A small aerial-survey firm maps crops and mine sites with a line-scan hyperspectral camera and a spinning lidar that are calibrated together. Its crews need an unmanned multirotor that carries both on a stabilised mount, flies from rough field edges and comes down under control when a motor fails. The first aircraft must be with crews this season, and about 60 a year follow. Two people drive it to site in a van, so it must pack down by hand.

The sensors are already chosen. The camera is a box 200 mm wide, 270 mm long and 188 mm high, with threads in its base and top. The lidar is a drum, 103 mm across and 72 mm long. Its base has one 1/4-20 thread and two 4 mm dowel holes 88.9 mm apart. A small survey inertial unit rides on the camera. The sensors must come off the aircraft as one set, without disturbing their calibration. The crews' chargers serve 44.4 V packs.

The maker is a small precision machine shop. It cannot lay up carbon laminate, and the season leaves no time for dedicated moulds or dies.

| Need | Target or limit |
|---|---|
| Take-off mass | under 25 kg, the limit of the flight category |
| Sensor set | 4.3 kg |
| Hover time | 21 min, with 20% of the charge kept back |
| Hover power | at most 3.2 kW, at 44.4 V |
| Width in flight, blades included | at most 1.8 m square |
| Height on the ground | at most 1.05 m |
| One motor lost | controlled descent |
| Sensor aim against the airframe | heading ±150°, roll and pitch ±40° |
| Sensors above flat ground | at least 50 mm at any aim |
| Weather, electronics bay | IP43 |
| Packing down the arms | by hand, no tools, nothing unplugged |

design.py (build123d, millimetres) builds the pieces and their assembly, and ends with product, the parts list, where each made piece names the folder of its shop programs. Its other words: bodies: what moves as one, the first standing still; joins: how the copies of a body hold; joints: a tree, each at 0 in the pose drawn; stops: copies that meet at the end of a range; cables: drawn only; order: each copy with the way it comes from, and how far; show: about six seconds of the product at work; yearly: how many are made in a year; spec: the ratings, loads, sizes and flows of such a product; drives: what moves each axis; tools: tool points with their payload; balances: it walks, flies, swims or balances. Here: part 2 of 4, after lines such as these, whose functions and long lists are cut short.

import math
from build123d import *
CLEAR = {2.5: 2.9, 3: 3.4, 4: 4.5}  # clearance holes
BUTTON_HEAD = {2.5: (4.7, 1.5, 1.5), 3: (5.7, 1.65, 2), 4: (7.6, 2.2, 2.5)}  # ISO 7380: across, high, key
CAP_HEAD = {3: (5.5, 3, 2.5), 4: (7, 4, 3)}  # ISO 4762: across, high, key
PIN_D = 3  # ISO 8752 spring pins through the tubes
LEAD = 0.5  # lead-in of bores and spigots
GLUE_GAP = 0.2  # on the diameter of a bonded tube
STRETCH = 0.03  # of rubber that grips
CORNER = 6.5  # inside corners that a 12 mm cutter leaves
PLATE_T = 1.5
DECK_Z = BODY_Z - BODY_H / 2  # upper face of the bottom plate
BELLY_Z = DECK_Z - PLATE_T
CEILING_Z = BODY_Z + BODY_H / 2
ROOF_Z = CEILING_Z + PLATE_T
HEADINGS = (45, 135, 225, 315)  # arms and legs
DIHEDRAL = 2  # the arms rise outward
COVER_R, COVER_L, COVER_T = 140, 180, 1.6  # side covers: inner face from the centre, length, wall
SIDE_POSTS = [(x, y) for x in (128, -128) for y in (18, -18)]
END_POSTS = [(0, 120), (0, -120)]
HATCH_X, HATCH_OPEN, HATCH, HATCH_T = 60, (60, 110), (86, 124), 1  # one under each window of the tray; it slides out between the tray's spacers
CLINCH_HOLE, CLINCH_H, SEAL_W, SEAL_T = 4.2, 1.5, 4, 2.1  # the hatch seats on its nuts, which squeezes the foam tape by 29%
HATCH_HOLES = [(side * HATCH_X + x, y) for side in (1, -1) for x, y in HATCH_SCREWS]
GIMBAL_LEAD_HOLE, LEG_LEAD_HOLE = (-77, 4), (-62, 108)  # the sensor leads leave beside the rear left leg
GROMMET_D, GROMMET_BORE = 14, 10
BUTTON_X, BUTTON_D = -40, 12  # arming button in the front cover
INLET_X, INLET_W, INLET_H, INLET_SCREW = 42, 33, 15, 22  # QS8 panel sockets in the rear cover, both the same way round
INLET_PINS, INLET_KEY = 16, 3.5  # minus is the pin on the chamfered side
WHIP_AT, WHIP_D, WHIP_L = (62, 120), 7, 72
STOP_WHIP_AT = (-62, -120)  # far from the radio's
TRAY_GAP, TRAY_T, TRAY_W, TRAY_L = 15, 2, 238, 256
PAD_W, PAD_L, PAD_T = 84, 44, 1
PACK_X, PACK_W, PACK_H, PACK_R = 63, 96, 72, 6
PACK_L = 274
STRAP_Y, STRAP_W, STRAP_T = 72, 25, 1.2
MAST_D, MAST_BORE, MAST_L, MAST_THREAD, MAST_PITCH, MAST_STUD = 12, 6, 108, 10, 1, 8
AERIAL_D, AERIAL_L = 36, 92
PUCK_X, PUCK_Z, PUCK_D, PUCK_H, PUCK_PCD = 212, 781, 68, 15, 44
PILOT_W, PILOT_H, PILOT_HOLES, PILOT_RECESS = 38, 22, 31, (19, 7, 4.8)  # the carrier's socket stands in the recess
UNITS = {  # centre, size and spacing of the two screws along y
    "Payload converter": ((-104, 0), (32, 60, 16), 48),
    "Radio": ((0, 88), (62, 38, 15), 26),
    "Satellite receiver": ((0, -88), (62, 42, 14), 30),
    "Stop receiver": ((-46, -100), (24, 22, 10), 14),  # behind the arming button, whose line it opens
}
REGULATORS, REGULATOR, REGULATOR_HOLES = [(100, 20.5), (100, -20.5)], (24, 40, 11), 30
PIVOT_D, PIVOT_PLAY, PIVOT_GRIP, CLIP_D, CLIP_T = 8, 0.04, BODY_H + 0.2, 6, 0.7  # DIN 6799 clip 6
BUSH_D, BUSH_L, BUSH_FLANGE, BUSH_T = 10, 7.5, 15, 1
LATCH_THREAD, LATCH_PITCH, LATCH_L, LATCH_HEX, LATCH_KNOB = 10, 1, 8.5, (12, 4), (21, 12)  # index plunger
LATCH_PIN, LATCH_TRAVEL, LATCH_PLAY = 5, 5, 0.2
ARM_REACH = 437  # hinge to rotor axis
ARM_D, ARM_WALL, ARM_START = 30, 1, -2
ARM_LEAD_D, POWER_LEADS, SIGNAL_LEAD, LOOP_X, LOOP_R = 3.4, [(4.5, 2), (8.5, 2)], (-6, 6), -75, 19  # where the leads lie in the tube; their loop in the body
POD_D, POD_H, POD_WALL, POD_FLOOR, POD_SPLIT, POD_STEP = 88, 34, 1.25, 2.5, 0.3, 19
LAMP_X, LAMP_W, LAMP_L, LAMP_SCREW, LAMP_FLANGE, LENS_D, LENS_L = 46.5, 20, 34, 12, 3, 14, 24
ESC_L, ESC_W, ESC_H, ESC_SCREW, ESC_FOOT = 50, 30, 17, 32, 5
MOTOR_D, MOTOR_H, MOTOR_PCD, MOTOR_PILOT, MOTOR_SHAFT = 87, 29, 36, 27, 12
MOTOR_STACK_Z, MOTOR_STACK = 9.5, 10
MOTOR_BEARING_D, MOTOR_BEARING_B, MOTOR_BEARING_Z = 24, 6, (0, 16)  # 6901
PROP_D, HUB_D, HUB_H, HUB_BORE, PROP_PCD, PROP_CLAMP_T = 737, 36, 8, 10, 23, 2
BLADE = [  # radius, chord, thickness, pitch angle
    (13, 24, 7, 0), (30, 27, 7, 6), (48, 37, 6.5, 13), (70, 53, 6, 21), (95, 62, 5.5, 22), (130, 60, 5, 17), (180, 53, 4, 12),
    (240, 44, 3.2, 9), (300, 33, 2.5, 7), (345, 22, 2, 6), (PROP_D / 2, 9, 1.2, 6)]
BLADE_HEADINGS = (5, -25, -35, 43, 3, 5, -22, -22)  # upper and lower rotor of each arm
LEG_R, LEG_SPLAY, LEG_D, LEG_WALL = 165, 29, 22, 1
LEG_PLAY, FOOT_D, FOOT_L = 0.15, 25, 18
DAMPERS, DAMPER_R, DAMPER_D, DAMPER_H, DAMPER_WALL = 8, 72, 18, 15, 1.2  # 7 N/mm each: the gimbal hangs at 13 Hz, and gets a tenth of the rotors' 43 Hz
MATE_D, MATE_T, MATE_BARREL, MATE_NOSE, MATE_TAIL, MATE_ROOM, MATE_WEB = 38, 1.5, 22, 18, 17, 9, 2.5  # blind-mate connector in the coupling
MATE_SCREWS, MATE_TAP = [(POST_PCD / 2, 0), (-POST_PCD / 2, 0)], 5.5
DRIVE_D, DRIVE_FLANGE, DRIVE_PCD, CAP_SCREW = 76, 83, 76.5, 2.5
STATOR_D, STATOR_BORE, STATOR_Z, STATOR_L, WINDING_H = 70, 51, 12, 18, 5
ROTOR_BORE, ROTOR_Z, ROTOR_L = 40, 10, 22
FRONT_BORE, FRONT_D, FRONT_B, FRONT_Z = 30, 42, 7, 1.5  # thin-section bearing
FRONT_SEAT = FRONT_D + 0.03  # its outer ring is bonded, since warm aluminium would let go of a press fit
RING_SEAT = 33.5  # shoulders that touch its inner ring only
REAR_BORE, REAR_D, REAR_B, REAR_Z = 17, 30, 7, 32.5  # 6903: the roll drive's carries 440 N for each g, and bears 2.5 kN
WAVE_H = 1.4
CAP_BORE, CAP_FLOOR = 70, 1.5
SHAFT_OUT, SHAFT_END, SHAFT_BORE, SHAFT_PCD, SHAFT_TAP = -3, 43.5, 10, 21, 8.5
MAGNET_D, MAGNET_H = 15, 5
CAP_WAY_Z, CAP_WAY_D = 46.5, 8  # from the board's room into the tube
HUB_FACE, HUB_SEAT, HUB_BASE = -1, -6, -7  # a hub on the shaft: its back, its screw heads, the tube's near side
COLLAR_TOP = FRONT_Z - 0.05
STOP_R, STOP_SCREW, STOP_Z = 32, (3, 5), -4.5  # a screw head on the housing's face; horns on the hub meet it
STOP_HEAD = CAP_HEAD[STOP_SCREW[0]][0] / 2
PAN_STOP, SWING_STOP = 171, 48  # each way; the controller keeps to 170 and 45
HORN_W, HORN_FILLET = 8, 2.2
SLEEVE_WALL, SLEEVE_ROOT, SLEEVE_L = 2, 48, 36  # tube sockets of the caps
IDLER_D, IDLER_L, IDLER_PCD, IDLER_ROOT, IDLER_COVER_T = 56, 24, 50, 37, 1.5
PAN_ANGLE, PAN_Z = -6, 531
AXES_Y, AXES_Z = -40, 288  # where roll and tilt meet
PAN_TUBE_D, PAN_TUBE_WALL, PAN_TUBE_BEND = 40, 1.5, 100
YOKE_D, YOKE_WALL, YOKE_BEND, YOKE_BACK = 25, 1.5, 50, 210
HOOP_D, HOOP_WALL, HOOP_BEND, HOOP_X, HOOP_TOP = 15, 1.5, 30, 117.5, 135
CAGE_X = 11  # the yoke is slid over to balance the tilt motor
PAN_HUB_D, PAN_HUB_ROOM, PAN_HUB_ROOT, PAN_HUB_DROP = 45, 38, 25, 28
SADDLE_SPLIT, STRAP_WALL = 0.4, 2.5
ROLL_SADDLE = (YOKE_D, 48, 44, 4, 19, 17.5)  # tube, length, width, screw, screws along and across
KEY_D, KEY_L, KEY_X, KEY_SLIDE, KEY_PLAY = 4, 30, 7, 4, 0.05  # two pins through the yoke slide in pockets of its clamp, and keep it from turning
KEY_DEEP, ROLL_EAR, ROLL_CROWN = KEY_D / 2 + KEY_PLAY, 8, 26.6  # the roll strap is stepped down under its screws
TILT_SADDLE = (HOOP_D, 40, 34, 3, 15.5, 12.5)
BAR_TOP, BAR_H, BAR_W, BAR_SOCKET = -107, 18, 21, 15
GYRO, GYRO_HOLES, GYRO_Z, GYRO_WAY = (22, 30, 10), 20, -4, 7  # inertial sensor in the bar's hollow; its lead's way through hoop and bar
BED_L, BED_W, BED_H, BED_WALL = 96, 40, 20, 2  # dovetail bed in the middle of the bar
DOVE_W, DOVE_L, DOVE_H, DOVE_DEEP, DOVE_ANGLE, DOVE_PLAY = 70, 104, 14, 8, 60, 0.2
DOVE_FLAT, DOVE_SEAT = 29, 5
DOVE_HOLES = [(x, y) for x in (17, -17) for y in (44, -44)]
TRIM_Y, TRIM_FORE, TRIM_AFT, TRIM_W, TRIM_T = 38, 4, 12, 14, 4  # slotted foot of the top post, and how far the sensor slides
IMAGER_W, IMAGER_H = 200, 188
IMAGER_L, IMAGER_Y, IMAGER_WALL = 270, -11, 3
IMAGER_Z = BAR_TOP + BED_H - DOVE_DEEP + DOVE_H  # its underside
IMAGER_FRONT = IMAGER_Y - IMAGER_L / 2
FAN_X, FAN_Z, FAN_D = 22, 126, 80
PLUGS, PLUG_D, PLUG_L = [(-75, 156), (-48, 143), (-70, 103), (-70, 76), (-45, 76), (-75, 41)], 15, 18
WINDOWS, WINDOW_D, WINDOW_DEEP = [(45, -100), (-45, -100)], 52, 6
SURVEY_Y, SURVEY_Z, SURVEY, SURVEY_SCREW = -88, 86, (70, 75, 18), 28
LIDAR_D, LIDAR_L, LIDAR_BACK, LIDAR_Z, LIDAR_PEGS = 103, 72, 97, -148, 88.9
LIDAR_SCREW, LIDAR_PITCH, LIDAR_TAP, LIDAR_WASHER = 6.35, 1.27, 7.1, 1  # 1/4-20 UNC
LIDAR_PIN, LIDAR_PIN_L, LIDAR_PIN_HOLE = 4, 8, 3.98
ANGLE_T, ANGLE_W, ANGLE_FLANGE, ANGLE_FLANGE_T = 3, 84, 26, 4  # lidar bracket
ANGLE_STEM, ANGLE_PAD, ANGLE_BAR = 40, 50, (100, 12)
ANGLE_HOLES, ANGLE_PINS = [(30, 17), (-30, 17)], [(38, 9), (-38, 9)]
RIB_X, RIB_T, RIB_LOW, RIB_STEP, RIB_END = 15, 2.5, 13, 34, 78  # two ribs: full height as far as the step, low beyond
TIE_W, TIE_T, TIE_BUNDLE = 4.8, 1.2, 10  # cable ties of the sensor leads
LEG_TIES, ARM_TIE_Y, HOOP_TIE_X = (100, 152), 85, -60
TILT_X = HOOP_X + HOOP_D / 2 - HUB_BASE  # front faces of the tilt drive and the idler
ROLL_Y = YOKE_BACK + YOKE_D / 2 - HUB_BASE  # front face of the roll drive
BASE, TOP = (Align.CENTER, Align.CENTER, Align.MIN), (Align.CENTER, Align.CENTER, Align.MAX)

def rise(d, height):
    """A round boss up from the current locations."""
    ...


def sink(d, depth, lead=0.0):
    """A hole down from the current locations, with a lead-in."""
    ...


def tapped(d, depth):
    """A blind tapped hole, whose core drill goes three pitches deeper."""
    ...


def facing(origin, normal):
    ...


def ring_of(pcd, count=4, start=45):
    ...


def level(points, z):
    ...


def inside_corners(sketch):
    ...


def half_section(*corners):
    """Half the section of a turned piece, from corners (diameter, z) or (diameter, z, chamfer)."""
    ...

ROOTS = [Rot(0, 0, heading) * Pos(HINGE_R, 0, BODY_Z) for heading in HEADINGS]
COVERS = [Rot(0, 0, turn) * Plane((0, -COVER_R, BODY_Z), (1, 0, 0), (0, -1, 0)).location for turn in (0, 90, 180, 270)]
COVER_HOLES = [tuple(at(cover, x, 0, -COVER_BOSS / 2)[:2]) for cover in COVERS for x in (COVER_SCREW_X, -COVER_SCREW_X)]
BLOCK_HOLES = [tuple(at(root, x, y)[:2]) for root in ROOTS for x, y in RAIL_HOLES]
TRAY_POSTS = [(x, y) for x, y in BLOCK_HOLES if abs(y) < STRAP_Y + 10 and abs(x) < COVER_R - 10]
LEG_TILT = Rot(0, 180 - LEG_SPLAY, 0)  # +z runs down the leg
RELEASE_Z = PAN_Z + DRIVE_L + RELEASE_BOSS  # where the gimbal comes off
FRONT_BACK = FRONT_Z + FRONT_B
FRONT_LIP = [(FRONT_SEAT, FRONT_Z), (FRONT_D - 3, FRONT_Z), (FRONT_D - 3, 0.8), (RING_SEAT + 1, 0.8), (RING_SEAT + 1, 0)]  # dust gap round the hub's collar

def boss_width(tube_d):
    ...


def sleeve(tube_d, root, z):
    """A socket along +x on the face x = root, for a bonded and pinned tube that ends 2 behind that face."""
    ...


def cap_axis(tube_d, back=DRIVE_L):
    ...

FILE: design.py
def make_idler_housing():
    width = boss_width(YOKE_D)
    with BuildPart() as housing:
        with BuildSketch() as plan:
            Circle(IDLER_D / 2)
            Rectangle(IDLER_ROOT, width, align=(Align.MIN, Align.CENTER))
            fillet(inside_corners(plan), CORNER)
        extrude(amount=IDLER_L)
        with Locations((IDLER_ROOT, 0, IDLER_L)):
            Box(IDLER_ROOT - IDLER_D / 2 - 3, width, width, align=(Align.MAX, Align.CENTER, Align.MAX))
        sleeve(YOKE_D, IDLER_ROOT, cap_axis(YOKE_D, IDLER_L))
        revolve(half_section((0, 0), (0, IDLER_L), (FRONT_D + 2, IDLER_L), (FRONT_D + 2, FRONT_BACK + LEAD), (FRONT_SEAT, FRONT_BACK + LEAD, LEAD), *FRONT_LIP), Axis.Z, mode=Mode.SUBTRACT)
        with Locations(*level(ring_of(IDLER_PCD, 3, 60), IDLER_L)):
            tapped(3, 6)
    return housing.part


def make_idler_stub():
    front, back = FRONT_BORE + 0.015, FRONT_BACK + 2
    with BuildPart() as stub:
        revolve(half_section(
            (SHAFT_BORE + 2, SHAFT_OUT, LEAD), (front, SHAFT_OUT, LEAD), (front, FRONT_BACK), (RING_SEAT, FRONT_BACK), (RING_SEAT, back, LEAD),
            (SHAFT_BORE + 2, back, LEAD)), Axis.Z)
        with Locations(*level(ring_of(SHAFT_PCD), back)):
            sink(4, back - SHAFT_OUT)
    return stub.part


def make_idler_cover():
    with BuildPart() as cover:
        with BuildSketch():
            Circle(IDLER_D / 2 + 0.5)
            with Locations(*ring_of(IDLER_PCD, 3, 60)):
                Circle(CLEAR[3] / 2, mode=Mode.SUBTRACT)
        extrude(amount=IDLER_COVER_T)
    return cover.part


# ================================================================ gimbal frame
def shaft_face():
    """Where a hub meets a drive's shaft: a collar that traps the bearing's inner ring, the pilot, four screws and the cable's way."""
    with Locations((0, 0, HUB_FACE)):
        rise(RING_SEAT, COLLAR_TOP - HUB_FACE)
    with Locations((0, 0, COLLAR_TOP)):
        sink(FRONT_BORE + 0.1, COLLAR_TOP - SHAFT_OUT, 0.3)
    with Locations((0, 0, SHAFT_OUT)):
        sink(SHAFT_BORE, 10)
        with Locations(*ring_of(SHAFT_PCD)):
            sink(CLEAR[4], SHAFT_OUT - HUB_SEAT)


PAN_HUB_END = -PAN_HUB_DROP - PAN_HUB_D / 2 - 0.5
PAN_HORN_W = 2 * (STOP_R * math.sin(math.radians(PAN_STOP)) - STOP_HEAD)


def make_pan_hub():
    with BuildPart() as hub:
        with BuildSketch(Plane.XY.offset(HUB_FACE)) as horn:
            Circle(PAN_HUB_D / 2)
            Rectangle(STOP_R + 2, PAN_HORN_W, align=(Align.MAX, Align.CENTER))
            fillet(inside_corners(horn), CORNER)
        extrude(amount=HUB_BASE - HUB_FACE)
        with BuildSketch(Plane.XY.offset(STOP_Z)):
            Circle(PAN_HUB_D / 2)
            Rectangle(PAN_HUB_ROOT, PAN_HUB_D, align=(Align.MIN, Align.CENTER))
        extrude(amount=PAN_HUB_END - STOP_Z)
        sleeve(PAN_TUBE_D, PAN_HUB_ROOT, -PAN_HUB_DROP)
        with Locations(facing((0, 0, PAN_HUB_END), (0, 0, -1))):
            sink(PAN_HUB_ROOM, HUB_SEAT - PAN_HUB_END, LEAD)
        with Locations(facing((PAN_HUB_ROOT, 0, -PAN_HUB_DROP), (1, 0, 0))):
            sink(PAN_TUBE_D - 8, PAN_HUB_ROOT - 8)
        shaft_face()
    return hub.part


def stop_horns(length, width):
    """The top of a saddle, with a horn for each end of the swing. The stop screw stands at -y, and passes outside the corners."""
    with BuildSketch(Plane.XY.offset(HUB_FACE)) as top:
        RectangleRounded(length, width, 4)
        Circle(STOP_R - STOP_HEAD - 0.45, mode=Mode.INTERSECT)
        for side in (1, -1):
            with Locations(Rot(0, 0, side * SWING_STOP - 90) * Pos(0, side * (STOP_HEAD + HORN_W / 2))):
                Rectangle(STOP_R + 1.5, HORN_W, align=(Align.MIN, Align.CENTER))
        fillet(inside_corners(top), HORN_FILLET)
    return top.sketch


def key_pocket():
    """Room for the ends of the yoke's key pins."""
    with BuildSketch() as pocket:
        RectangleRounded(2 * (KEY_X + KEY_SLIDE) + KEY_D + 2, KEY_L + 1, 2.5)
    return pocket.sketch


def saddle(tube_d, length, width, screw, along, across, horns=False):
    """Half of a split clamp on a drive's shaft; the tube runs along x and slides for balance."""
    centre, top = HUB_BASE - tube_d / 2, STOP_Z if horns else HUB_FACE
    with BuildPart() as part:
        with BuildSketch(Plane.XY.offset(top)):
            RectangleRounded(length, width, 4)
        extrude(amount=centre + SADDLE_SPLIT - top)
        if horns:
            extrude(stop_horns(length, width), STOP_Z - HUB_FACE, dir=(0, 0, 1))
        with Locations(facing((0, 0, centre), (1, 0, 0))):
            Cylinder(tube_d / 2, length, mode=Mode.SUBTRACT)
        shaft_face()
        with Locations(*level(ring_of(SHAFT_PCD), HUB_SEAT)):
            sink(8, tube_d)
        with Locations((0, 0, HUB_FACE)), GridLocations(2 * along, 2 * across, 2, 2):
            sink(screw, tube_d)
    return part.part


def saddle_strap(tube_d, length, width, screw, along, across):
    """The other half, about the tube's axis. The gap between the halves stays open, so the screws squeeze the tube."""
    with BuildPart() as part:
        with BuildSketch(Plane.XY.offset(SADDLE_SPLIT)):
            RectangleRounded(length, width, 4)
            with GridLocations(2 * along, 2 * across, 2, 2):
                Circle(CLEAR[screw] / 2, mode=Mode.SUBTRACT)
        extrude(amount=strap_seat(tube_d) - SADDLE_SPLIT)
        with Locations(facing((0, 0, 0), (1, 0, 0))):
            Cylinder(tube_d / 2, length, mode=Mode.SUBTRACT)
    return part.part


def strap_seat(tube_d):
    return tube_d / 2 + STRAP_WALL


def make_roll_saddle():
    with BuildPart() as part:
        add(saddle(*ROLL_SADDLE, horns=True))
        extrude(Pos(0, 0, HUB_BASE - YOKE_D / 2) * key_pocket(), KEY_DEEP, mode=Mode.SUBTRACT)
    return part.part


def make_roll_strap():
    _, length, width, *_ = ROLL_SADDLE
    with BuildPart() as part:
        add(saddle_strap(*ROLL_SADDLE))
        extrude(key_pocket(), KEY_DEEP, mode=Mode.SUBTRACT)
        with Locations((0, 0, ROLL_EAR)), GridLocations(0, ROLL_CROWN + width, 1, 2):
            Box(length, width, YOKE_D, align=BASE, mode=Mode.SUBTRACT)
    return part.part


def make_stop_saddle():
    return saddle(*TILT_SADDLE, horns=True)


def make_tilt_saddle():
    return saddle(*TILT_SADDLE)


def make_tilt_strap():
    return saddle_strap(*TILT_SADDLE)


def bent_tube(corners, d, wall, radius, holes):
    """A tube through its corners, with holes (point, direction, diameter, both walls)."""
    with BuildPart() as part:
        with BuildLine() as path:
            FilletPolyline(*corners, radius=radius)
        with BuildSketch(Plane(corners[0], z_dir=Vector(corners[1]) - Vector(corners[0]))):
            Circle(d / 2)
            Circle(d / 2 - wall, mode=Mode.SUBTRACT)
        sweep(path=path.wire())
        for point, direction, hole, both in holes:
            with Locations(facing(point, direction)):
                Cylinder(hole / 2, d + 2, align=Align.CENTER if both else BASE, mode=Mode.SUBTRACT)
    return part.part


PAN_ARM_Y, PAN_ARM_Z = AXES_Y + ROLL_Y + cap_axis(PAN_TUBE_D), PAN_Z - PAN_HUB_DROP - AXES_Z
PAN_ARM = [(0, PAN_HUB_ROOT - 2, PAN_ARM_Z), (0, PAN_ARM_Y, PAN_ARM_Z), (0, PAN_ARM_Y, SLEEVE_ROOT - 2)]
PAN_ARM_HOLES = [((0, PAN_HUB_ROOT + SLEEVE_L / 2, PAN_ARM_Z), (0, 0, 1), PIN_D, True), ((0, PAN_ARM_Y, SLEEVE_ROOT + SLEEVE_L / 2), (0, 1, 0), PIN_D, True)]
YOKE_LEFT, YOKE_RIGHT = -TILT_X - cap_axis(YOKE_D), TILT_X + cap_axis(YOKE_D, IDLER_L)
YOKE = [(YOKE_LEFT, SLEEVE_ROOT - 2, 0), (YOKE_LEFT, YOKE_BACK, 0), (YOKE_RIGHT, YOKE_BACK, 0), (YOKE_RIGHT, IDLER_ROOT - 2, 0)]
YOKE_HOLES = [((YOKE_LEFT, SLEEVE_ROOT + SLEEVE_L / 2, 0), (1, 0, 0), PIN_D, True), ((-CAGE_X, YOKE_BACK, 0), (0, 1, 0), 12, False),
              ((YOKE_RIGHT, IDLER_ROOT + SLEEVE_L / 2, 0), (1, 0, 0), PIN_D, True), *(((x - CAGE_X, YOKE_BACK, 0), (0, 0, 1), KEY_D, True) for x in (KEY_X, -KEY_X))]
HOOP = [(-HOOP_X, 0, BAR_TOP - BAR_SOCKET), (-HOOP_X, 0, HOOP_TOP), (HOOP_X, 0, HOOP_TOP), (HOOP_X, 0, BAR_TOP - BAR_SOCKET)]
HOOP_HOLES = [((x, 0, BAR_TOP - BAR_SOCKET / 2), (0, 1, 0), PIN_D, True) for x in (-HOOP_X, HOOP_X)] + [((-HOOP_X, 0, 0), (-1, 0, 0), GYRO_WAY, False)]


def make_pan_arm():
    return bent_tube(PAN_ARM, PAN_TUBE_D, PAN_TUBE_WALL, PAN_TUBE_BEND, PAN_ARM_HOLES)


def make_yoke():
    return bent_tube(YOKE, YOKE_D, YOKE_WALL, YOKE_BEND, YOKE_HOLES)


def make_hoop():
    return bent_tube(HOOP, HOOP_D, HOOP_WALL, HOOP_BEND, HOOP_HOLES)


def dovetail(width, height):
    narrow = width / 2 - height / math.tan(math.radians(DOVE_ANGLE))
    with BuildSketch(Plane.XZ) as section:
        Polygon((-width / 2, 0), (width / 2, 0), (narrow, height), (-narrow, height), align=None)
    return section.sketch


def bar_plan(inset):
    with BuildSketch() as plan:
        end, bed = BAR_W / 2 - inset, BED_W / 2 - inset
        reach = HOOP_X - (BAR_W if inset else 0)
        Polygon(*[(s * x, s * y) for s in (1, -1) for x, y in ((reach, -end), (reach, end), (BED_L / 2, bed), (-BED_L / 2, bed))], align=None)
        with GridLocations(2 * reach, 0, 2, 1):
            Circle(end)
    return plan.sketch


def make_bottom_bar():
    """Joins the hoop's ends; the sensor slides fore and aft in its dovetail."""
    with BuildPart() as bar:
        extrude(bar_plan(0), -BAR_H)
        Box(BED_L, BED_W, BED_H, align=BASE)
        extrude(Pos(0, 0, -BAR_H) * bar_plan(BED_WALL), BAR_H - 2.5, mode=Mode.SUBTRACT)
        with BuildSketch(Plane.XY.offset(-BAR_H)):
            RectangleRounded(BED_L - 2 * BED_WALL, BED_W - 2 * BED_WALL, CORNER)
        extrude(amount=BAR_H + BED_H - DOVE_DEEP - 2.5, mode=Mode.SUBTRACT)
        extrude(Pos(0, 0, BED_H - DOVE_DEEP) * dovetail(DOVE_W + DOVE_PLAY, DOVE_DEEP), BED_W, both=True, mode=Mode.SUBTRACT)
        with GridLocations(2 * HOOP_X, 0, 2, 1):
            sink(HOOP_D + GLUE_GAP, BAR_SOCKET, LEAD)
            sink(HOOP_D - 2 * HOOP_WALL, BAR_H)  # the gyro's lead leaves the hoop here
            with Locations(facing((0, 0, -BAR_SOCKET / 2), (0, 1, 0))):
                Cylinder(PIN_D / 2, 2 * BAR_W, mode=Mode.SUBTRACT)
        with Locations(facing((BED_L / 2, 0, BED_H - DOVE_DEEP / 2), (1, 0, 0))):
            sink(4, BED_L / 2 - DOVE_FLAT)
        with Locations(*[facing((side * GYRO_HOLES / 2, -BED_W / 2, GYRO_Z), (0, -1, 0)) for side in (1, -1)]):
            sink(CLEAR[3], BED_WALL + 1)
    return bar.part


def make_dovetail_plate():
    with BuildPart() as plate:
        extrude(dovetail(DOVE_W, DOVE_H), DOVE_L / 2, both=True)
        with BuildSketch():
            with GridLocations(0, 38, 1, 2):
                RectangleRounded(44, 34, CORNER)
            with Locations((DOVE_FLAT + 10, 0)):  # flat for the clamp screw; its ends stop the slide
                RectangleRounded(20, 56, CORNER)
            with Locations((-DOVE_W / 2 - 9.5, 0), (DOVE_W / 2 + 9.5, 0)):  # lands on the sharp edges
                Rectangle(20, DOVE_L)
        extrude(amount=DOVE_H, mode=Mode.SUBTRACT)
        with Locations(Rot(180, 0, 0)), Locations(*DOVE_HOLES):
            sink(CLEAR[4], DOVE_H)
            sink(8, DOVE_H - DOVE_SEAT)
    return plate.part


TOP_POST_H = HOOP_TOP - HOOP_D / 2 + HUB_BASE - SHAFT_OUT - IMAGER_Z - IMAGER_H


def make_top_post():
    """Steadies the imager from the hoop; its slots let the imager slide with the dovetail."""
    travel = TRIM_FORE + TRIM_AFT
    with BuildPart() as post:
        with BuildSketch() as foot:
            Circle(FRONT_BORE / 2)
            with Locations((0, travel / 2 - TRIM_FORE)):
                SlotCenterToCenter(2 * TRIM_Y + travel, TRIM_W, rotation=90)
                with GridLocations(0, 2 * TRIM_Y, 1, 2):
                    SlotCenterToCenter(travel, CLEAR[4], rotation=90, mode=Mode.SUBTRACT)
            fillet([v for v in inside_corners(foot) if abs(v.Y) < FRONT_BORE / 2], CORNER)
        extrude(amount=TRIM_T)
        rise(FRONT_BORE, TOP_POST_H)
        with Locations((0, 0, TOP_POST_H)):
            sink(12, TOP_POST_H)
            with Locations(*ring_of(SHAFT_PCD)):
                sink(4, TOP_POST_H)
    return post.part


ANGLE_DROP = IMAGER_Z - LIDAR_Z


def make_lidar_bracket():
    """A ribbed angle: the flange is screwed and pinned under the imager, and the lidar's base lies on the face y = 0."""
    behind = Plane((0, 0, 0), (1, 0, 0), (0, 1, 0))  # its y runs down from the imager
    with BuildPart() as bracket:
        with BuildSketch(behind) as face:
            Rectangle(ANGLE_W, ANGLE_FLANGE_T, align=(Align.CENTER, Align.MIN))
            Rectangle(ANGLE_STEM, ANGLE_DROP, align=(Align.CENTER, Align.MIN))
            with Locations((0, ANGLE_DROP)):
                Circle(ANGLE_PAD / 2)
                SlotOverall(*ANGLE_BAR)
            fillet(inside_corners(face), CORNER)
        extrude(amount=ANGLE_T)
        for length, height in ((RIB_END, RIB_LOW), (RIB_STEP, ANGLE_FLANGE)):
            with BuildSketch(behind) as ribs:
                Rectangle(ANGLE_W, ANGLE_FLANGE_T, align=(Align.CENTER, Align.MIN))
                with GridLocations(2 * RIB_X, 0, 2, 1):
                    Rectangle(RIB_T, length, align=(Align.CENTER, Align.MIN))
                fillet(inside_corners(ribs), CORNER)
            extrude(amount=height)
        with Locations(facing((0, ANGLE_T, -ANGLE_DROP), (0, 1, 0))):
            sink(LIDAR_SCREW + 0.35, ANGLE_T)
        with Locations(*[facing((side * LIDAR_PEGS / 2, ANGLE_T, -ANGLE_DROP), (0, 1, 0)) for side in (1, -1)]):
            sink(LIDAR_PIN_HOLE, ANGLE_T)
        with Locations(*ANGLE_HOLES):
            sink(CLEAR[4], ANGLE_FLANGE_T)
        with Locations(*ANGLE_PINS):
            sink(PIN_D, ANGLE_FLANGE_T)
    return bracket.part


# ================================================================ bought units
def make_motor_base():
    foot, tube_top = 56, MOTOR_BEARING_Z[1] + MOTOR_BEARING_B
    with BuildPart() as base:
        revolve(half_section(
            (MOTOR_BEARING_D, -2), (MOTOR_PILOT, -2, 0.4), (MOTOR_PILOT, 0), (foot, 0), (foot, 4), (foot - 10, 6), (MOTOR_PILOT, 6), (MOTOR_PILOT, 12), (54, 12), (54, 15),
            (MOTOR_PILOT, 15), (MOTOR_PILOT, tube_top), (MOTOR_BEARING_D, tube_top), (MOTOR_BEARING_D, MOTOR_BEARING_Z[1]), (21, MOTOR_BEARING_Z[1]),
            (21, MOTOR_BEARING_B), (MOTOR_BEARING_D, MOTOR_BEARING_B)), Axis.Z)
        with Locations(*level(ring_of(MOTOR_PCD), 6)):
            sink(4, 6)
    return base.part


def make_motor_windings():
    low, high = MOTOR_STACK_Z, MOTOR_STACK_Z + MOTOR_STACK
    with BuildPart() as stator:
        revolve(half_section((54, low), (58, low), (58, low - 2.5, 1), (77, low - 2.5, 1), (77, low), (80, low), (80, high), (77, high), (77, high + 2.5, 1),
                             (58, high + 2.5, 1), (58, high), (54, high)), Axis.Z)
        with PolarLocations(35, 36):
            Box(13, 1.2, 50, mode=Mode.SUBTRACT)  # 36 slots
    return stator.part


def make_motor_bearing():
    with BuildPart() as bearing:
        revolve(half_section((MOTOR_SHAFT, 0), (MOTOR_BEARING_D, 0), (MOTOR_BEARING_D, MOTOR_BEARING_B), (MOTOR_SHAFT, MOTOR_BEARING_B)), Axis.Z)
    return bearing.part


def make_motor_bell():
    shaft, top, roof = MOTOR_SHAFT - 0.06, MOTOR_BEARING_Z[1] + MOTOR_BEARING_B + 0.05, MOTOR_H - 6
    with BuildPart() as bell:
        revolve(half_section(
            (0, -1.5), (15, -1.5), (15, -0.05), (shaft, -0.05), (shaft, top), (15, top), (15, roof), (MOTOR_D - 2, roof), (MOTOR_D - 2, 6), (MOTOR_D, 6), (MOTOR_D, roof + 1),
            (MOTOR_D - 5, roof + 2.5), (HUB_D, roof + 4), (HUB_D - 2, MOTOR_H), (HUB_BORE - 0.05, MOTOR_H), (HUB_BORE - 0.05, MOTOR_H + 4, LEAD), (0, MOTOR_H + 4)), Axis.Z)
        with BuildSketch(Plane.XY.offset(roof - 0.5)) as vents:
            with PolarLocations(0, 6):
                Polygon((20, -7), (35, -15), (39, 0), (35, 15), (20, 7), align=None)
        extrude(vents.sketch, 5, mode=Mode.SUBTRACT)
        with Locations(*level(ring_of(PROP_PCD), MOTOR_H)):
            sink(3, 5)
    return bell.part


def make_motor_magnets():
    low, high = MOTOR_STACK_Z - 0.5, MOTOR_STACK_Z + MOTOR_STACK + 0.5
    with BuildPart() as magnets:
        revolve(half_section((80.8, low), (MOTOR_D - 2, low), (MOTOR_D - 2, high), (80.8, high)), Axis.Z)
        with PolarLocations(40.5, 42):
            Box(3, 1, 50, mode=Mode.SUBTRACT)  # 42 poles
    return magnets.part


def propeller(spin):
    """Two cambered blades that lift toward +z when they turn by spin."""
    aerofoil = [(0.5, 0), (0.4, 0.42), (0.15, 0.62), (-0.2, 0.48), (-0.47, 0.1), (-0.47, -0.1), (-0.2, -0.22), (0.15, -0.38), (0.4, -0.33)]
    with BuildPart() as blade:
        for radius, chord, thick, pitch in BLADE:
            with BuildSketch(Pos(radius, 0, 0) * Rot(spin * pitch, 0, 0) * Plane.YZ.location):
                with BuildLine():
                    Spline(*[(spin * u * chord, (v - 0.12) * thick) for u, v in aerofoil], periodic=True)
                make_face()
        loft()
    with BuildPart() as part:
        Cylinder(HUB_D / 2, HUB_H)
        with PolarLocations(0, 2):
            add(blade.part)
        with Locations((0, 0, HUB_H / 2)):
            sink(HUB_BORE, HUB_H)
            with Locations(*ring_of(PROP_PCD)):
                sink(3.2, HUB_H)
    return part.part


def make_propeller_ccw():
    return propeller(1)


def make_propeller_cw():
    return propeller(-1)


def make_speed_controller():
    with BuildPart() as case:
        with Locations((0, 0, 3)):
            Box(ESC_W, ESC_L, ESC_H - 3, align=BASE)
            Box(10, 2 * ESC_SCREW + 8, ESC_FOOT - 3, align=BASE)
        with Locations((0, 0, ESC_H)), GridLocations(5, ESC_L - 12, 5, 2):
            Box(2.5, 12, 3, align=TOP, mode=Mode.SUBTRACT)  # fins
        with GridLocations(0, 2 * ESC_SCREW, 1, 2):
            rise(8, 3)
            with Locations((0, 0, ESC_FOOT)):
                sink(CLEAR[3], ESC_FOOT)
    return case.part


def make_pack():
    with BuildPart() as pack:
        with BuildSketch(Plane.XZ):
            with Locations((0, PACK_H / 2)):
                RectangleRounded(PACK_W, PACK_H, PACK_R)
        extrude(amount=PACK_L / 2, both=True)
        chamfer(pack.faces().filter_by(Plane.XZ).edges(), 2)
        with BuildSketch(Plane.XZ.offset(PACK_L / 2)):  # the end cap's dished face, round the charge gauge
            with Locations((0, PACK_H / 2)):
                RectangleRounded(PACK_W - 16, PACK_H - 16, 4)
        extrude(amount=-2, mode=Mode.SUBTRACT)
    return pack.part


def make_pack_gauge():
    with BuildPart() as gauge:
        with BuildSketch():
            RectangleRounded(40, 30, 3)
        extrude(amount=1.5)
    return gauge.part


def make_strap():
    height = PACK_H + PAD_T + TRAY_T
    with BuildPart() as strap:
        with BuildSketch(Plane.XZ) as loop:
            Rectangle(PACK_W, height, align=(Align.CENTER, Align.MIN))
            fillet(loop.vertices().group_by(Axis.Y)[-1], PACK_R)
            inner = loop.face()
            offset(amount=STRAP_T)
            add(inner, mode=Mode.SUBTRACT)
            with Locations((0, height + 1.5 * STRAP_T)):
                Rectangle(PACK_W - 2 * PACK_R, STRAP_T)  # the hook end laps over
        extrude(amount=STRAP_W / 2, both=True)
    return strap.part


def keyed(width, height):
    """The outline of the pack's connector, chamfered on the side of its minus pin."""
    with BuildSketch() as outline:
        Rectangle(width, height)
        chamfer(outline.vertices().group_by(Axis.X)[0], INLET_KEY)
    return outline.sketch


def make_inlet():
    with BuildPart() as socket:
        with BuildSketch():
            RectangleRounded(2 * INLET_SCREW + 8, INLET_H + 4, 3)
            with GridLocations(2 * INLET_SCREW, 0, 2, 1):
                Circle(1.6, mode=Mode.SUBTRACT)
        extrude(amount=3)
        Box(INLET_W, INLET_H, 14, align=TOP)
        extrude(Pos(0, 0, 3) * keyed(INLET_W - 2, INLET_H - 2), -10, mode=Mode.SUBTRACT)
    return socket.part


def make_pack_plug():
    with BuildPart() as plug:
        extrude(keyed(INLET_W, INLET_H), 18)
        extrude(keyed(INLET_W - 2, INLET_H - 2 + 0.04), -9)  # grips in its socket
    return plug.part


def make_outlet():
    """A right-angle XT60 socket with its plug, leading away along +x; minus is on the chamfered side, toward -y."""
    with BuildPart() as outlet:
        with BuildSketch(Plane.YZ.offset(-6)) as body:
            Rectangle(15.6, 8.2, align=(Align.CENTER, Align.MIN))
            chamfer(body.vertices().group_by(Axis.X)[0], 2.4)
        extrude(amount=28)
    return outlet.part


def cased_unit(size, holes):
    length, width, height = size
    with BuildPart() as unit:
        with BuildSketch():
            RectangleRounded(length, width, 3)
        extrude(amount=height)
        with Locations((0, 0, height)), GridLocations(5, 0, int(length / 5) - 1, 1):
            Box(2.5, width, 2.5, align=TOP, mode=Mode.SUBTRACT)  # fins
        with Locations(Rot(180, 0, 0)), GridLocations(0, holes, 1, 2):
            sink(3, 6)
    return unit.part


def make_payload_converter():
    return cased_unit(*UNITS["Payload converter"][1:])


def make_radio():
    return cased_unit(*UNITS["Radio"][1:])


def make_satellite_receiver():
    return cased_unit(*UNITS["Satellite receiver"][1:])


def make_stop_receiver():
    return cased_unit(*UNITS["Stop receiver"][1:])


def make_regulator():
    return cased_unit(REGULATOR, REGULATOR_HOLES)


def make_autopilot():
    with BuildPart() as cube:
        with BuildSketch():
            RectangleRounded(PILOT_W, PILOT_W, 2)
        extrude(amount=PILOT_H)
        chamfer(cube.faces().sort_by(Axis.Z)[-1].edges(), 1)
        with Locations(Rot(180, 0, 0)), GridLocations(PILOT_HOLES, PILOT_HOLES, 2, 2):
            sink(2.5, 6)
        Box(*PILOT_RECESS, align=BASE, mode=Mode.SUBTRACT)
    return cube.part


def make_gyro():
    return cased_unit(GYRO, GYRO_HOLES)


def mate_half(*corners):
    """One half of the connector in the quick release, with its flange on z = 0."""
    with BuildPart() as half:
        revolve(half_section((0, -4), (MATE_TAIL, -4, LEAD), (MATE_TAIL, 0), (MATE_D, 0), (MATE_D, MATE_T), *corners), Axis.Z)
        with Locations(*level(MATE_SCREWS, MATE_T)):
            sink(CLEAR[CAP_SCREW], MATE_T)
    return half.part


def make_release_socket():
    mouth = MATE_ROOM - MATE_T - 0.5
    return mate_half((MATE_BARREL, MATE_T), (MATE_BARREL, mouth), (MATE_NOSE + 0.3, mouth, 0.8), (MATE_NOSE + 0.3, MATE_T), (0, MATE_T))


def make_release_plug():
    tip = MATE_ROOM - MATE_T - 0.5
    return mate_half((MATE_NOSE, MATE_T), (MATE_NOSE, tip, 0.8), (0, tip))


def cable_tie(tube_d):
    """Round a tube along z and the leads that lie on its +x side."""
    reach = (tube_d + TIE_BUNDLE) / 2
    lean = math.acos((tube_d - TIE_BUNDLE) / 2 / reach)
    with BuildPart() as tie:
        for wall, mode in ((TIE_T, Mode.ADD), (0, Mode.SUBTRACT)):
            big, small = tube_d / 2 + wall, TIE_BUNDLE / 2 + wall
            with BuildSketch():
                Circle(big)
                with Locations((reach, 0)):
                    Circle(small)
                Polygon(*[(x + r * math.cos(lean), side * r * math.sin(lean)) for x, r, side in ((0, big, -1), (reach, small, -1), (reach, small, 1), (0, big, 1))], align=None)
            extrude(amount=TIE_W / 2, both=True, mode=mode)
        with Locations((reach + TIE_BUNDLE / 2 + 0.2, 0)):
            Box(5, 6, TIE_W + 2, align=(Align.MIN, Align.CENTER, Align.CENTER))  # head
    return tie.part


def make_arming_button():
    with BuildPart() as button:
        revolve(half_section((0, 1.8), (9, 1.8), (9, 1.5), (14, 1.5, 0.8), (14, 0), (BUTTON_D, 0), (BUTTON_D, -12), (10, -12), (10, -18), (0, -18)), Axis.Z)
    return button.part


def make_survey_antenna():
    with BuildPart() as antenna:
        revolve(half_section((0, AERIAL_L), (AERIAL_D - 4, AERIAL_L), (AERIAL_D, 45), (AERIAL_D, 0, 5), (MAST_THREAD, 0), (MAST_THREAD, MAST_STUD + 2), (0, MAST_STUD + 2)), Axis.Z)
        fillet(antenna.edges().sort_by(Axis.Z)[-1], 14)
    return antenna.part

def make_puck_antenna():
    with BuildPart() as puck:
        rise(PUCK_D, PUCK_H)
        fillet(puck.edges().sort_by(Axis.Z)[-1], 9)
        with Locations(Rot(180, 0, 0)), Locations(*ring_of(PUCK_PCD, 3, 0)):
            sink(3, 6)
    return puck.part


def make_whip():
    with BuildPart() as whip:
        revolve(half_section((0, 7), (6, 7), (6, 0), (10, 0), (10, -12), (WHIP_D, -16), (WHIP_D - 1, -WHIP_L, 1.5), (0, -WHIP_L)), Axis.Z)
    return whip.part


def make_foot():
    with BuildPart() as foot:
        Sphere(FOOT_D / 2, arc_size1=0, align=None)
        Cylinder(FOOT_D / 2, FOOT_L, align=TOP)
        sink(LEG_D * (1 - STRETCH), FOOT_L)
    return foot.part


def make_damper():
    """A hollow silicone barrel; the bosses of its two plates meet before it is squashed flat."""
    low, high, inside = 1.5, DAMPER_H - 1.5, DAMPER_D - 2 * DAMPER_WALL
    with BuildPart() as rubber:
        with BuildSketch(Plane.XZ):
            with BuildLine():
                walls = [ThreePointArc((d / 2, low), (d / 2 + 0.6, DAMPER_H / 2), (d / 2, high)) for d in (inside, DAMPER_D)]
                for end in (0, 1):
                    Line(walls[0] @ end, walls[1] @ end)
            make_face()
        revolve(axis=Axis.Z)
    return rubber.part


def make_damper_plate():
    with BuildPart() as plate:
        revolve(half_section((4, 0), (DAMPER_D, 0), (DAMPER_D, 1.5), (6.2, 1.5), (6.2, 5), (0, 5), (0, 4), (4, 4)), Axis.Z)
    return plate.part


def make_stator_stack():
    with BuildPart() as stack:
        revolve(half_section((STATOR_BORE, 0), (STATOR_D, 0), (STATOR_D, STATOR_L), (STATOR_BORE, STATOR_L)), Axis.Z)
        with PolarLocations(STATOR_BORE / 2, 18):
            Box(2.4, 1.2, STATOR_L, align=BASE, mode=Mode.SUBTRACT)  # slot mouths
    return stack.part


def make_stator_windings():
    inner, outer = STATOR_BORE + 2.6, STATOR_D - 4
    with BuildPart() as windings:
        for root, end in ((0, -WINDING_H), (STATOR_L, STATOR_L + WINDING_H)):
            revolve(half_section((inner, root), (outer, root), (outer, end, 1.5), (inner, end, 1.5)), Axis.Z)
        with Locations((0, 0, -WINDING_H), (0, 0, STATOR_L + WINDING_H)), PolarLocations((inner + outer) / 4, 18):
            Box(9, 1, 1.5 * WINDING_H, mode=Mode.SUBTRACT)  # between the coils
    return windings.part


def make_drive_rotor():
    outer = STATOR_BORE - 1.2
    with BuildPart() as rotor:
        revolve(half_section((ROTOR_BORE, 0), (outer, 0), (outer, ROTOR_L), (ROTOR_BORE, ROTOR_L)), Axis.Z)
        with PolarLocations(outer / 2, 20):
            Box(5.4, 0.5, ROTOR_L, align=BASE, mode=Mode.SUBTRACT)  # between the magnets
    return rotor.part


BALL_CIRCLE, BALL_D = (FRONT_BORE + FRONT_D) / 2, 3


def bearing_ring(inner, outer, width, raceway=False):
    with BuildPart() as ring:
        revolve(half_section((inner, 0, 0.3), (outer, 0, 0.3), (outer, width, 0.3), (inner, width, 0.3)), Axis.Z)
        if raceway:
            with Locations((0, 0, width / 2)):
                Torus(BALL_CIRCLE / 2, BALL_D * 0.52, mode=Mode.SUBTRACT)
    return ring.part


def make_front_outer_ring():
    return bearing_ring(BALL_CIRCLE + 1.8, FRONT_D, FRONT_B, True)


def make_front_inner_ring():
    return bearing_ring(FRONT_BORE, BALL_CIRCLE - 1.8, FRONT_B, True)


def make_front_balls():
    with BuildPart() as balls:
        revolve(half_section((BALL_CIRCLE - 1, 2.9), (BALL_CIRCLE + 1, 2.9), (BALL_CIRCLE + 1, 5.3), (BALL_CIRCLE - 1, 5.3)), Axis.Z)  # cage
        with Locations((0, 0, FRONT_B / 2)), PolarLocations(BALL_CIRCLE / 2, 22):
            Sphere(BALL_D / 2)
    return balls.part


def make_rear_outer_ring():
    return bearing_ring(21.7, REAR_D, REAR_B)


def make_rear_inner_ring():
    return bearing_ring(REAR_BORE, 21.2, REAR_B)


def make_wave_spring():
    sheet, wave = 0.3, (WAVE_H - 0.3) / 2
    rims = [Edge.make_spline([(x, y, wave + wave * math.cos(3 * math.atan2(y, x))) for x, y in ring_of(d, 36, 0)], periodic=True) for d in (REAR_D - 4.6, REAR_D - 0.4)]
    with BuildPart() as spring:
        extrude(Face.make_surface_from_curves(*rims), sheet, dir=(0, 0, 1))
    return spring.part


def make_encoder_magnet():
    return bearing_ring(SHAFT_BORE, MAGNET_D, MAGNET_H)


def make_hub_plug():
    skirt = PAN_HUB_ROOM * (1 + STRETCH)
    with BuildPart() as plug:
        revolve(half_section((0, -1.5), (PAN_HUB_ROOM + 4, -1.5, 0.8), (PAN_HUB_ROOM + 4, 0), (skirt, 0), (skirt, 5, 0.8), (skirt - 6, 5), (skirt - 6, 0), (0, 0)), Axis.Z)
    return plug.part


def make_grommet():
    rim = GROMMET_D + 3
    with BuildPart() as grommet:
        revolve(half_section((GROMMET_BORE, -2.5, 0.5), (GROMMET_D - 1.5, -2.5), (rim, 0), (GROMMET_D, 0), (GROMMET_D, PLATE_T), (rim, PLATE_T), (rim, PLATE_T + 2, 1),
                             (GROMMET_BORE, PLATE_T + 2, 0.5)), Axis.Z)
    return grommet.part


def make_hatch_seal():
    with BuildPart() as seal:
        with BuildSketch():
            RectangleRounded(*(size + 1 + 2 * SEAL_W for size in HATCH_OPEN), 10.5 + SEAL_W)
            RectangleRounded(*(size + 1 for size in HATCH_OPEN), 10.5, mode=Mode.SUBTRACT)
        extrude(amount=SEAL_T)
    return seal.part


def liner(bore, low, high):
    outside = bore * (1 + STRETCH)
    with BuildPart() as part:
        revolve(half_section((outside - 2, low), (outside, low), (outside, high), (outside - 2, high)), Axis.Z)
    return part.part


def make_shaft_liner():
    return liner(SHAFT_BORE, HUB_BASE, SHAFT_END - MAGNET_H)


def make_cap_liner():
    return liner(CAP_WAY_D, CAP_BORE / 2, SLEEVE_ROOT - 2)


def make_hoop_liner():
    return liner(GYRO_WAY, HOOP_D / 2 - 4, HOOP_D / 2 - 1)


def make_hoop_plug():
    """Closes an end of the hoop from under the bar; the gyro's lead passes its slit."""
    with BuildPart() as plug:
        rise((HOOP_D - 2 * HOOP_WALL) * (1 + 2 * STRETCH), BAR_H - BAR_SOCKET + 4)
        Cylinder(1, BAR_H, align=BASE, mode=Mode.SUBTRACT)
    return plug.part


def make_arm_plug():
    """Holds the leads off the tube's edge, and keeps rain from running down the arm."""
    with BuildPart() as plug:
        with BuildSketch(Plane.YZ):
            Circle((ARM_D - 2 * ARM_WALL) * (1 + 2 * STRETCH) / 2)
            with Locations(SIGNAL_LEAD, *[(side * y, side * z) for y, z in POWER_LEADS for side in (1, -1)]):
                Circle(ARM_LEAD_D / 2, mode=Mode.SUBTRACT)
        extrude(amount=-10)
    return plug.part


def make_latch_body():
    with BuildPart() as body:
        revolve(half_section((0, -LATCH_L), (LATCH_THREAD, -LATCH_L, 0.6), (LATCH_THREAD, 0), (0, 0)), Axis.Z)
        with BuildSketch():
            RegularPolygon(LATCH_HEX[0] / 2, 6, major_radius=False)
        extrude(amount=LATCH_HEX[1])
        with Locations((0, 0, LATCH_HEX[1])):
            sink(LATCH_PIN + 0.06, LATCH_HEX[1] + LATCH_L)
    return body.part


def make_latch_pin():
    """Drawn out, as its spring holds it."""
    tip, low, (knob, high) = -LATCH_L - LATCH_TRAVEL, LATCH_HEX[1] + 0.05, LATCH_KNOB
    with BuildPart() as pin:
        revolve(half_section((0, tip), (LATCH_PIN, tip, 0.4), (LATCH_PIN, low), (knob - 8, low), (knob - 8, low + high / 3), (knob, low + high * 0.6),
                             (knob, low + high, 2), (0, low + high)), Axis.Z)
    return pin.part


IMAGER_TAPS = [  # mouth, direction into the case, thread, depth
    *[((x, y, 0), (0, 0, 1), 4, 8) for x, y in DOVE_HOLES],
    *[((x, LIDAR_BACK + y, 0), (0, 0, 1), 4, 8) for x, y in ANGLE_HOLES],
    *[((0, y, IMAGER_H), (0, 0, -1), 4, 8) for y in (TRIM_Y, -TRIM_Y)],
    *[((IMAGER_W / 2, SURVEY_Y + y, SURVEY_Z + y), (-1, 0, 0), 3, 8) for y in (SURVEY_SCREW, -SURVEY_SCREW)]]
IMAGER_DOWELS = [(x, LIDAR_BACK + y) for x, y in ANGLE_PINS]
PANEL = Plane((0, IMAGER_FRONT, 0), (1, 0, 0), (0, -1, 0))  # the imager's connector panel


def make_imager():
    with BuildPart() as case:
        with Locations((0, IMAGER_Y, 0)):
            Box(IMAGER_W, IMAGER_L, IMAGER_H, align=BASE)
        fillet(case.edges().filter_by(Axis.Y), 5)
        chamfer(case.faces().filter_by(Plane.XZ).edges(), 1.5)
        with BuildSketch(Plane.XZ.offset(-IMAGER_FRONT - 6), Plane.XZ.offset(-IMAGER_FRONT - IMAGER_L + 7)):  # seams of the end plates
            with Locations((0, IMAGER_H / 2)):
                Rectangle(IMAGER_W + 2, IMAGER_H + 2)
                RectangleRounded(IMAGER_W - 1.6, IMAGER_H - 1.6, 4.2, mode=Mode.SUBTRACT)
        extrude(amount=-1, mode=Mode.SUBTRACT)
        with Locations((0, IMAGER_Y, IMAGER_H / 2)):
            Box(*(size - 2 * IMAGER_WALL for size in (IMAGER_W, IMAGER_L, IMAGER_H)), mode=Mode.SUBTRACT)
        with Locations(*[facing(mouth, direction) for mouth, direction, *_ in IMAGER_TAPS], *[PANEL.location * Pos(*plug) * Rot(180, 0, 0) for plug in PLUGS]):
            rise(PLUG_D - 1, 10)
        with Locations(*IMAGER_DOWELS):
            rise(PLUG_D - 1, 10)
            Cylinder(PIN_D / 2, 7, align=BASE, mode=Mode.SUBTRACT)
        with Locations(*WINDOWS):
            rise(WINDOW_D + 6, WINDOW_DEEP + 2)
        with Locations(PANEL):
            with Locations((FAN_X, FAN_Z)):
                Cylinder(FAN_D / 2 + 2, 20, align=TOP)
                sink(FAN_D, 18)
                for ring in (62, 42):
                    Cylinder(ring / 2, 2, align=TOP)
                    sink(ring - 2.4, 2)
                Box(FAN_D + 2, 5, 2, align=TOP)  # finger guard
                Box(5, FAN_D + 2, 2, align=TOP)
                Cylinder(11, 2, align=TOP)
            with Locations(*PLUGS):
                sink(PLUG_D - 4, 8)
            with Locations(*[(x, z) for x in (-90, -30, 30, 90) for z in (10, IMAGER_H - 10)], (-90, IMAGER_H / 2), (90, IMAGER_H / 2)):
                sink(6, 1)  # sunk screws of the panel
        with Locations(Rot(180, 0, 0)), Locations(*[(x, -y) for x, y in WINDOWS]):
            sink(WINDOW_D, WINDOW_DEEP, 2)
            sink(WINDOW_D - 10, WINDOW_DEEP + 2)
        for mouth, direction, thread, depth in IMAGER_TAPS:
            with Locations(facing(mouth, -Vector(direction))):
                sink(thread, depth)
    return case.part


def make_imager_optics():
    """Two spectrographs under the roof, each with a lens that looks down through its window."""
    roof = IMAGER_H - IMAGER_WALL
    with BuildPart() as optics:
        with Locations((0, -85, roof)):
            Box(168, 78, 70, align=TOP)
        with Locations(*level(WINDOWS, WINDOW_DEEP + 2)):
            rise(WINDOW_D - 6, 45)
            rise(WINDOW_D - 20, roof - 70)
    return optics.part


def make_imager_recorder():
    with BuildPart() as recorder:
        with Locations((18, 82, IMAGER_H - IMAGER_WALL)):
            Box(130, 72, 76, align=TOP)
        with Locations((18, 82, IMAGER_H - IMAGER_WALL - 76)), GridLocations(8, 0, 15, 1):
            Box(5, 72, 12, align=BASE, mode=Mode.SUBTRACT)  # fins
    return recorder.part


def make_imager_fan():
    with BuildPart() as fan:
        rise(FAN_D, 10)
        with Locations((0, 0, 10)):
            sink(FAN_D - 3, 8.5)
        rise(28, 9.5)
        with Locations((0, 0, 5.5)), PolarLocations(25, 7):
            Box(24, 14, 1.2, rotation=(25, 0, 0))
    return fan.part


def make_imager_window():
    with BuildPart() as glass:
        rise(WINDOW_D, 2)
    return glass.part


def make_sensor_plug():
    with BuildPart() as plug:
        revolve(half_section((0, -7), (PLUG_D - 4, -7), (PLUG_D - 4, 0), (PLUG_D, 0), (PLUG_D, 11, 1), (PLUG_D - 4, 11), (7, PLUG_L), (0, PLUG_L)), Axis.Z)
    return plug.part


def make_survey_unit():
    with BuildPart() as unit:
        with BuildSketch():
            RectangleRounded(*SURVEY[:2], 4)
        extrude(amount=SURVEY[2])
        chamfer(unit.faces().sort_by(Axis.Z)[-1].edges(), 1.5)
        with Locations(*[(y, y, SURVEY[2]) for y in (SURVEY_SCREW, -SURVEY_SCREW)]):
            sink(CLEAR[3], SURVEY[2])
            sink(6.5, SURVEY[2] - 4)
    return unit.part


def make_lidar():
    """Base, spindle and cap; the base stands on z = 0."""
    with BuildPart() as lidar:
        revolve(half_section((LIDAR_SCREW, 0), (LIDAR_D, 0, 1), (LIDAR_D, 19), (LIDAR_D - 9, 19), (LIDAR_D - 9, 57), (LIDAR_D, 57), (LIDAR_D, LIDAR_L, 3),
                             (0, LIDAR_L), (0, LIDAR_TAP), (LIDAR_SCREW, LIDAR_TAP)), Axis.Z)
        with Locations(Rot(180, 0, 0)), GridLocations(LIDAR_PEGS, 0, 2, 1):
            sink(LIDAR_PIN + 0.1, 5.5)
    return lidar.part


def make_lidar_window():
    with BuildPart() as window:
        revolve(half_section((LIDAR_D - 9, 19), (LIDAR_D - 2, 19), (LIDAR_D - 2, 57), (LIDAR_D - 9, 57)), Axis.Z)
    return window.part


# ================================================================ standard parts
def screw(d, length, head=None):
    """A button head screw; head is (across, high, key)."""
    across, high, key = head or BUTTON_HEAD[d]
    with BuildPart() as part:
        revolve(half_section((0, -length), (d, -length, 0.12 * d), (d, 0), (across, 0), (across, 0.15 * high), (0.8 * across, 0.65 * high), (1.3 * key, high), (0, high)), Axis.Z)
        with BuildSketch(Plane.XY.offset(high)):
            RegularPolygon(key / 2, 6, major_radius=False)
        extrude(amount=-0.6 * high, mode=Mode.SUBTRACT)
    return part.part


def cap_screw(d, length):
    across, high, key = CAP_HEAD[d]
    with BuildPart() as part:
        revolve(half_section((0, -length), (d, -length, 0.12 * d), (d, 0), (across, 0), (across, high, 0.1 * d), (0, high)), Axis.Z)
        with BuildSketch(Plane.XY.offset(high)):
            RegularPolygon(key / 2, 6, major_radius=False)
        extrude(amount=-0.55 * high, mode=Mode.SUBTRACT)
    return part.part


def set_screw(d, length):
    with BuildPart() as part:
        revolve(half_section((0, -length), (d, -length, 0.12 * d), (d, 0), (0, 0)), Axis.Z)
        with BuildSketch():
            RegularPolygon(d / 4, 6, major_radius=False)
        extrude(amount=-0.6 * d, mode=Mode.SUBTRACT)
    return part.part


def hexagon_screw(d, length, flats, height):
    with BuildPart() as part:
        revolve(half_section((0, -length), (d, -length, 0.12 * d), (d, 0), (0, 0)), Axis.Z)
        with BuildSketch():
            RegularPolygon(flats / 2, 6, major_radius=False)
        extrude(amount=height)
    return part.part


def make_hatch_nut():
    with BuildPart() as part:
        revolve(half_section((3, -0.9), (CLINCH_HOLE, -0.9), (CLINCH_HOLE, 0), (6.3, 0), (6.3, CLINCH_H), (3, CLINCH_H)), Axis.Z)
    return part.part


def nut(d, flats, height, insert=0.0):
    with BuildPart() as part:
        with BuildSketch():
            RegularPolygon(flats / 2, 6, major_radius=False)
        extrude(amount=height)
        rise(flats - 0.4, height + insert)
        with Locations((0, 0, height + insert)):
            sink(d, height + insert)
    return part.part


def spacer(outside, bore, length):
    with BuildPart() as part:
        revolve(half_section((bore, 0), (outside, 0, 0.2), (outside, length, 0.2), (bore, length)), Axis.Z)
    return part.part


def spring_pin(d, length):
    with BuildPart() as pin:
        revolve(half_section((0.6 * d, -length / 2), (d, -length / 2, 0.3), (d, length / 2, 0.3), (0.6 * d, length / 2)), Axis.Z)
        Box(d, 0.3, length, align=(Align.MIN, Align.CENTER, Align.CENTER), mode=Mode.SUBTRACT)
    return pin.part


def make_lidar_pin():
    with BuildPart() as pin:
        revolve(half_section((0, 0), (LIDAR_PIN, 0, 0.4), (LIDAR_PIN, LIDAR_PIN_L, 0.4), (0, LIDAR_PIN_L)), Axis.Z)
    return pin.part


def make_hinge_bush():
    with BuildPart() as bush:
        revolve(half_section((PIVOT_D, BUSH_T, 0.3), (BUSH_FLANGE, BUSH_T), (BUSH_FLANGE, 0), (BUSH_D, 0), (BUSH_D, BUSH_T - BUSH_L, LEAD), (PIVOT_D, BUSH_T - BUSH_L)), Axis.Z)
    return bush.part


def make_pivot_clip():
    with BuildPart() as clip:
        with BuildSketch():
            Circle(6)
            Circle(CLIP_D / 2, mode=Mode.SUBTRACT)
            Rectangle(8, CLIP_D - 0.7, align=(Align.MIN, Align.CENTER), mode=Mode.SUBTRACT)
        extrude(amount=CLIP_T)
    return clip.part


# ================================================================ where everything stands
OVER = Rot(180, 0, 0)
ARMS = [root * Rot(0, -DIHEDRAL, 0) for root in ROOTS]
PODS = [arm * Pos(ARM_REACH, 0, 0) for arm in ARMS]
SIDES = [pod * side for pod in PODS for side in (Pos(), OVER)]  # upper and lower half of each pod
MOTORS = [side * Pos(0, 0, POD_H) for side in SIDES]
CONTROLLERS = [side * Pos(0, 0, POD_H - POD_FLOOR) * OVER for side in SIDES]
BLADE_TURNS = [heading - HEADINGS[i // 2] for i, heading in enumerate(BLADE_HEADINGS)]
BELLS = [motor * Rot(0, 0, -turn if i % 2 else turn) for i, (motor, turn) in enumerate(zip(MOTORS, BLADE_TURNS))]
HUBS = [bell * Pos(0, 0, MOTOR_H + HUB_H / 2) * (OVER if i % 2 else Pos()) for i, bell in enumerate(BELLS)]
LAMPS = [pod * Pos(LAMP_X, 0, 0) * Rot(0, 90, 0) for pod in PODS]
SOCKETS = [Rot(0, 0, heading) * Pos(LEG_R, 0, BELLY_Z) for heading in HEADINGS]
LEGS = [socket * LEG_TILT for socket in SOCKETS]
INLETS = [COVERS[2] * Pos(x, 0, COVER_T) for x in (INLET_X, -INLET_X)]
HALVES = [Pos(), Rot(0, 0, 180)]

PANNED = Rot(0, 0, PAN_ANGLE)
CAGE = PANNED * Pos(CAGE_X, AXES_Y, AXES_Z)
IMAGER = CAGE * Pos(0, 0, IMAGER_Z)
DRIVES = [  # pan, roll, tilt
    Pos(0, 0, PAN_Z) * Rot(0, 0, 90),
    PANNED * Plane((0, AXES_Y + ROLL_Y, AXES_Z), (0, 0, 1), (0, 1, 0)).location,
    CAGE * Plane((-TILT_X, 0, 0), (0, 1, 0), (-1, 0, 0)).location]
IDLER = CAGE * Plane((TILT_X, 0, 0), (0, 1, 0), (1, 0, 0)).location
SHAFTS = [PANNED * DRIVES[0], *(drive * Rot(0, 0, 90) for drive in DRIVES[1:])]
STUB = IDLER * Rot(0, 0, 90)
TILT_SADDLES = [SHAFTS[2], STUB, CAGE * Pos(0, 0, HOOP_TOP - HOOP_D / 2 + HUB_BASE) * OVER]
ROLL_STRAP = SHAFTS[1] * Pos(0, 0, HUB_BASE - YOKE_D / 2) * OVER
TILT_STRAPS = [place * Pos(0, 0, HUB_BASE - HOOP_D / 2) * OVER for place in TILT_SADDLES]
DOVETAIL = IMAGER * Pos(0, 0, -DOVE_H)
ANGLE = IMAGER * Pos(0, LIDAR_BACK, 0)
LIDAR = CAGE * Pos(0, LIDAR_BACK, LIDAR_Z) * Rot(90, 0, 0)
GYRO_SEAT = CAGE * Plane((0, BED_WALL - BED_W / 2, BAR_TOP + GYRO_Z), (0, 0, 1), (0, 1, 0)).location
MATES = [DRIVES[0] * Pos(0, 0, RELEASE_Z - PAN_Z - MATE_ROOM), DRIVES[0] * Pos(0, 0, RELEASE_Z - PAN_Z) * OVER]  # socket, plug
TIES = [*(LEGS[1] * Pos(0, 0, down) for down in LEG_TIES),  # the leads run along each one's +z, on its +x side
        PANNED * Plane((0, ARM_TIE_Y, PAN_Z - PAN_HUB_DROP), (0, 0, 1), (0, 1, 0)).location,
        CAGE * Plane((HOOP_TIE_X, 0, HOOP_TOP), (0, 0, 1), (-1, 0, 0)).location]
SURVEYOR = IMAGER * Plane((IMAGER_W / 2, SURVEY_Y, SURVEY_Z), (0, 1, 0), (1, 0, 0)).location


def on(frames, points=((0, 0),), z=0.0, turn=Pos()):
    """The places at points (x, y) and height z in each of the frames."""
    return [frame * Pos(x, y, z) * turn for frame in (frames if isinstance(frames, list) else [frames]) for x, y in points]


def corners(spec):
    return [(x, y) for x in (spec[4], -spec[4]) for y in (spec[5], -spec[5])]


HERE = Pos()
ALONG_X = Rot(0, 90, 0)
SLEEVE_PIN = SLEEVE_ROOT + SLEEVE_L / 2
PLACES = {
    "Bottom plate": on(HERE, z=BELLY_Z),
    "Top plate": on(HERE, z=CEILING_Z),
    "Hatch nut": on(HERE, HATCH_HOLES, ROOF_Z),
    "Hatch seal": on(HALVES, [(HATCH_X, 0)], ROOF_Z),
    "Hatch": on(HALVES, [(HATCH_X, 0)], ROOF_Z + CLINCH_H),
    "Hatch screw": on(HERE, HATCH_HOLES, ROOF_Z + CLINCH_H + HATCH_T),
    "Standoff": on(HERE, SIDE_POSTS + END_POSTS, DECK_Z),
    "Standoff screw": on(HERE, SIDE_POSTS + END_POSTS, BELLY_Z, OVER),
    "Roof screw": on(HERE, [p for p in BLOCK_HOLES if p not in TRAY_POSTS], ROOF_Z),
    "Front cover": COVERS[:1],
    "Side cover": COVERS[1::2],
    "Rear cover": COVERS[2:3],
    "Cover screw": on(HERE, COVER_HOLES, ROOF_Z) + on(HERE, COVER_HOLES, BELLY_Z, OVER),
    "Arming button": on(COVERS[0], [(BUTTON_X, 0)], COVER_T),
    "Button nut": on(COVERS[0], [(BUTTON_X, 0)], 0, OVER),
    "Inlet": INLETS,
    "Inlet screw": on(INLETS, [(INLET_SCREW, 0), (-INLET_SCREW, 0)], 3),
    "Whip": on(HERE, [WHIP_AT], BELLY_Z),
    "Stop whip": on(HERE, [STOP_WHIP_AT], BELLY_Z),
    "Whip nut": on(HERE, [WHIP_AT, STOP_WHIP_AT], DECK_Z),
    "Grommet": on(HERE, [GIMBAL_LEAD_HOLE, LEG_LEAD_HOLE], BELLY_Z),
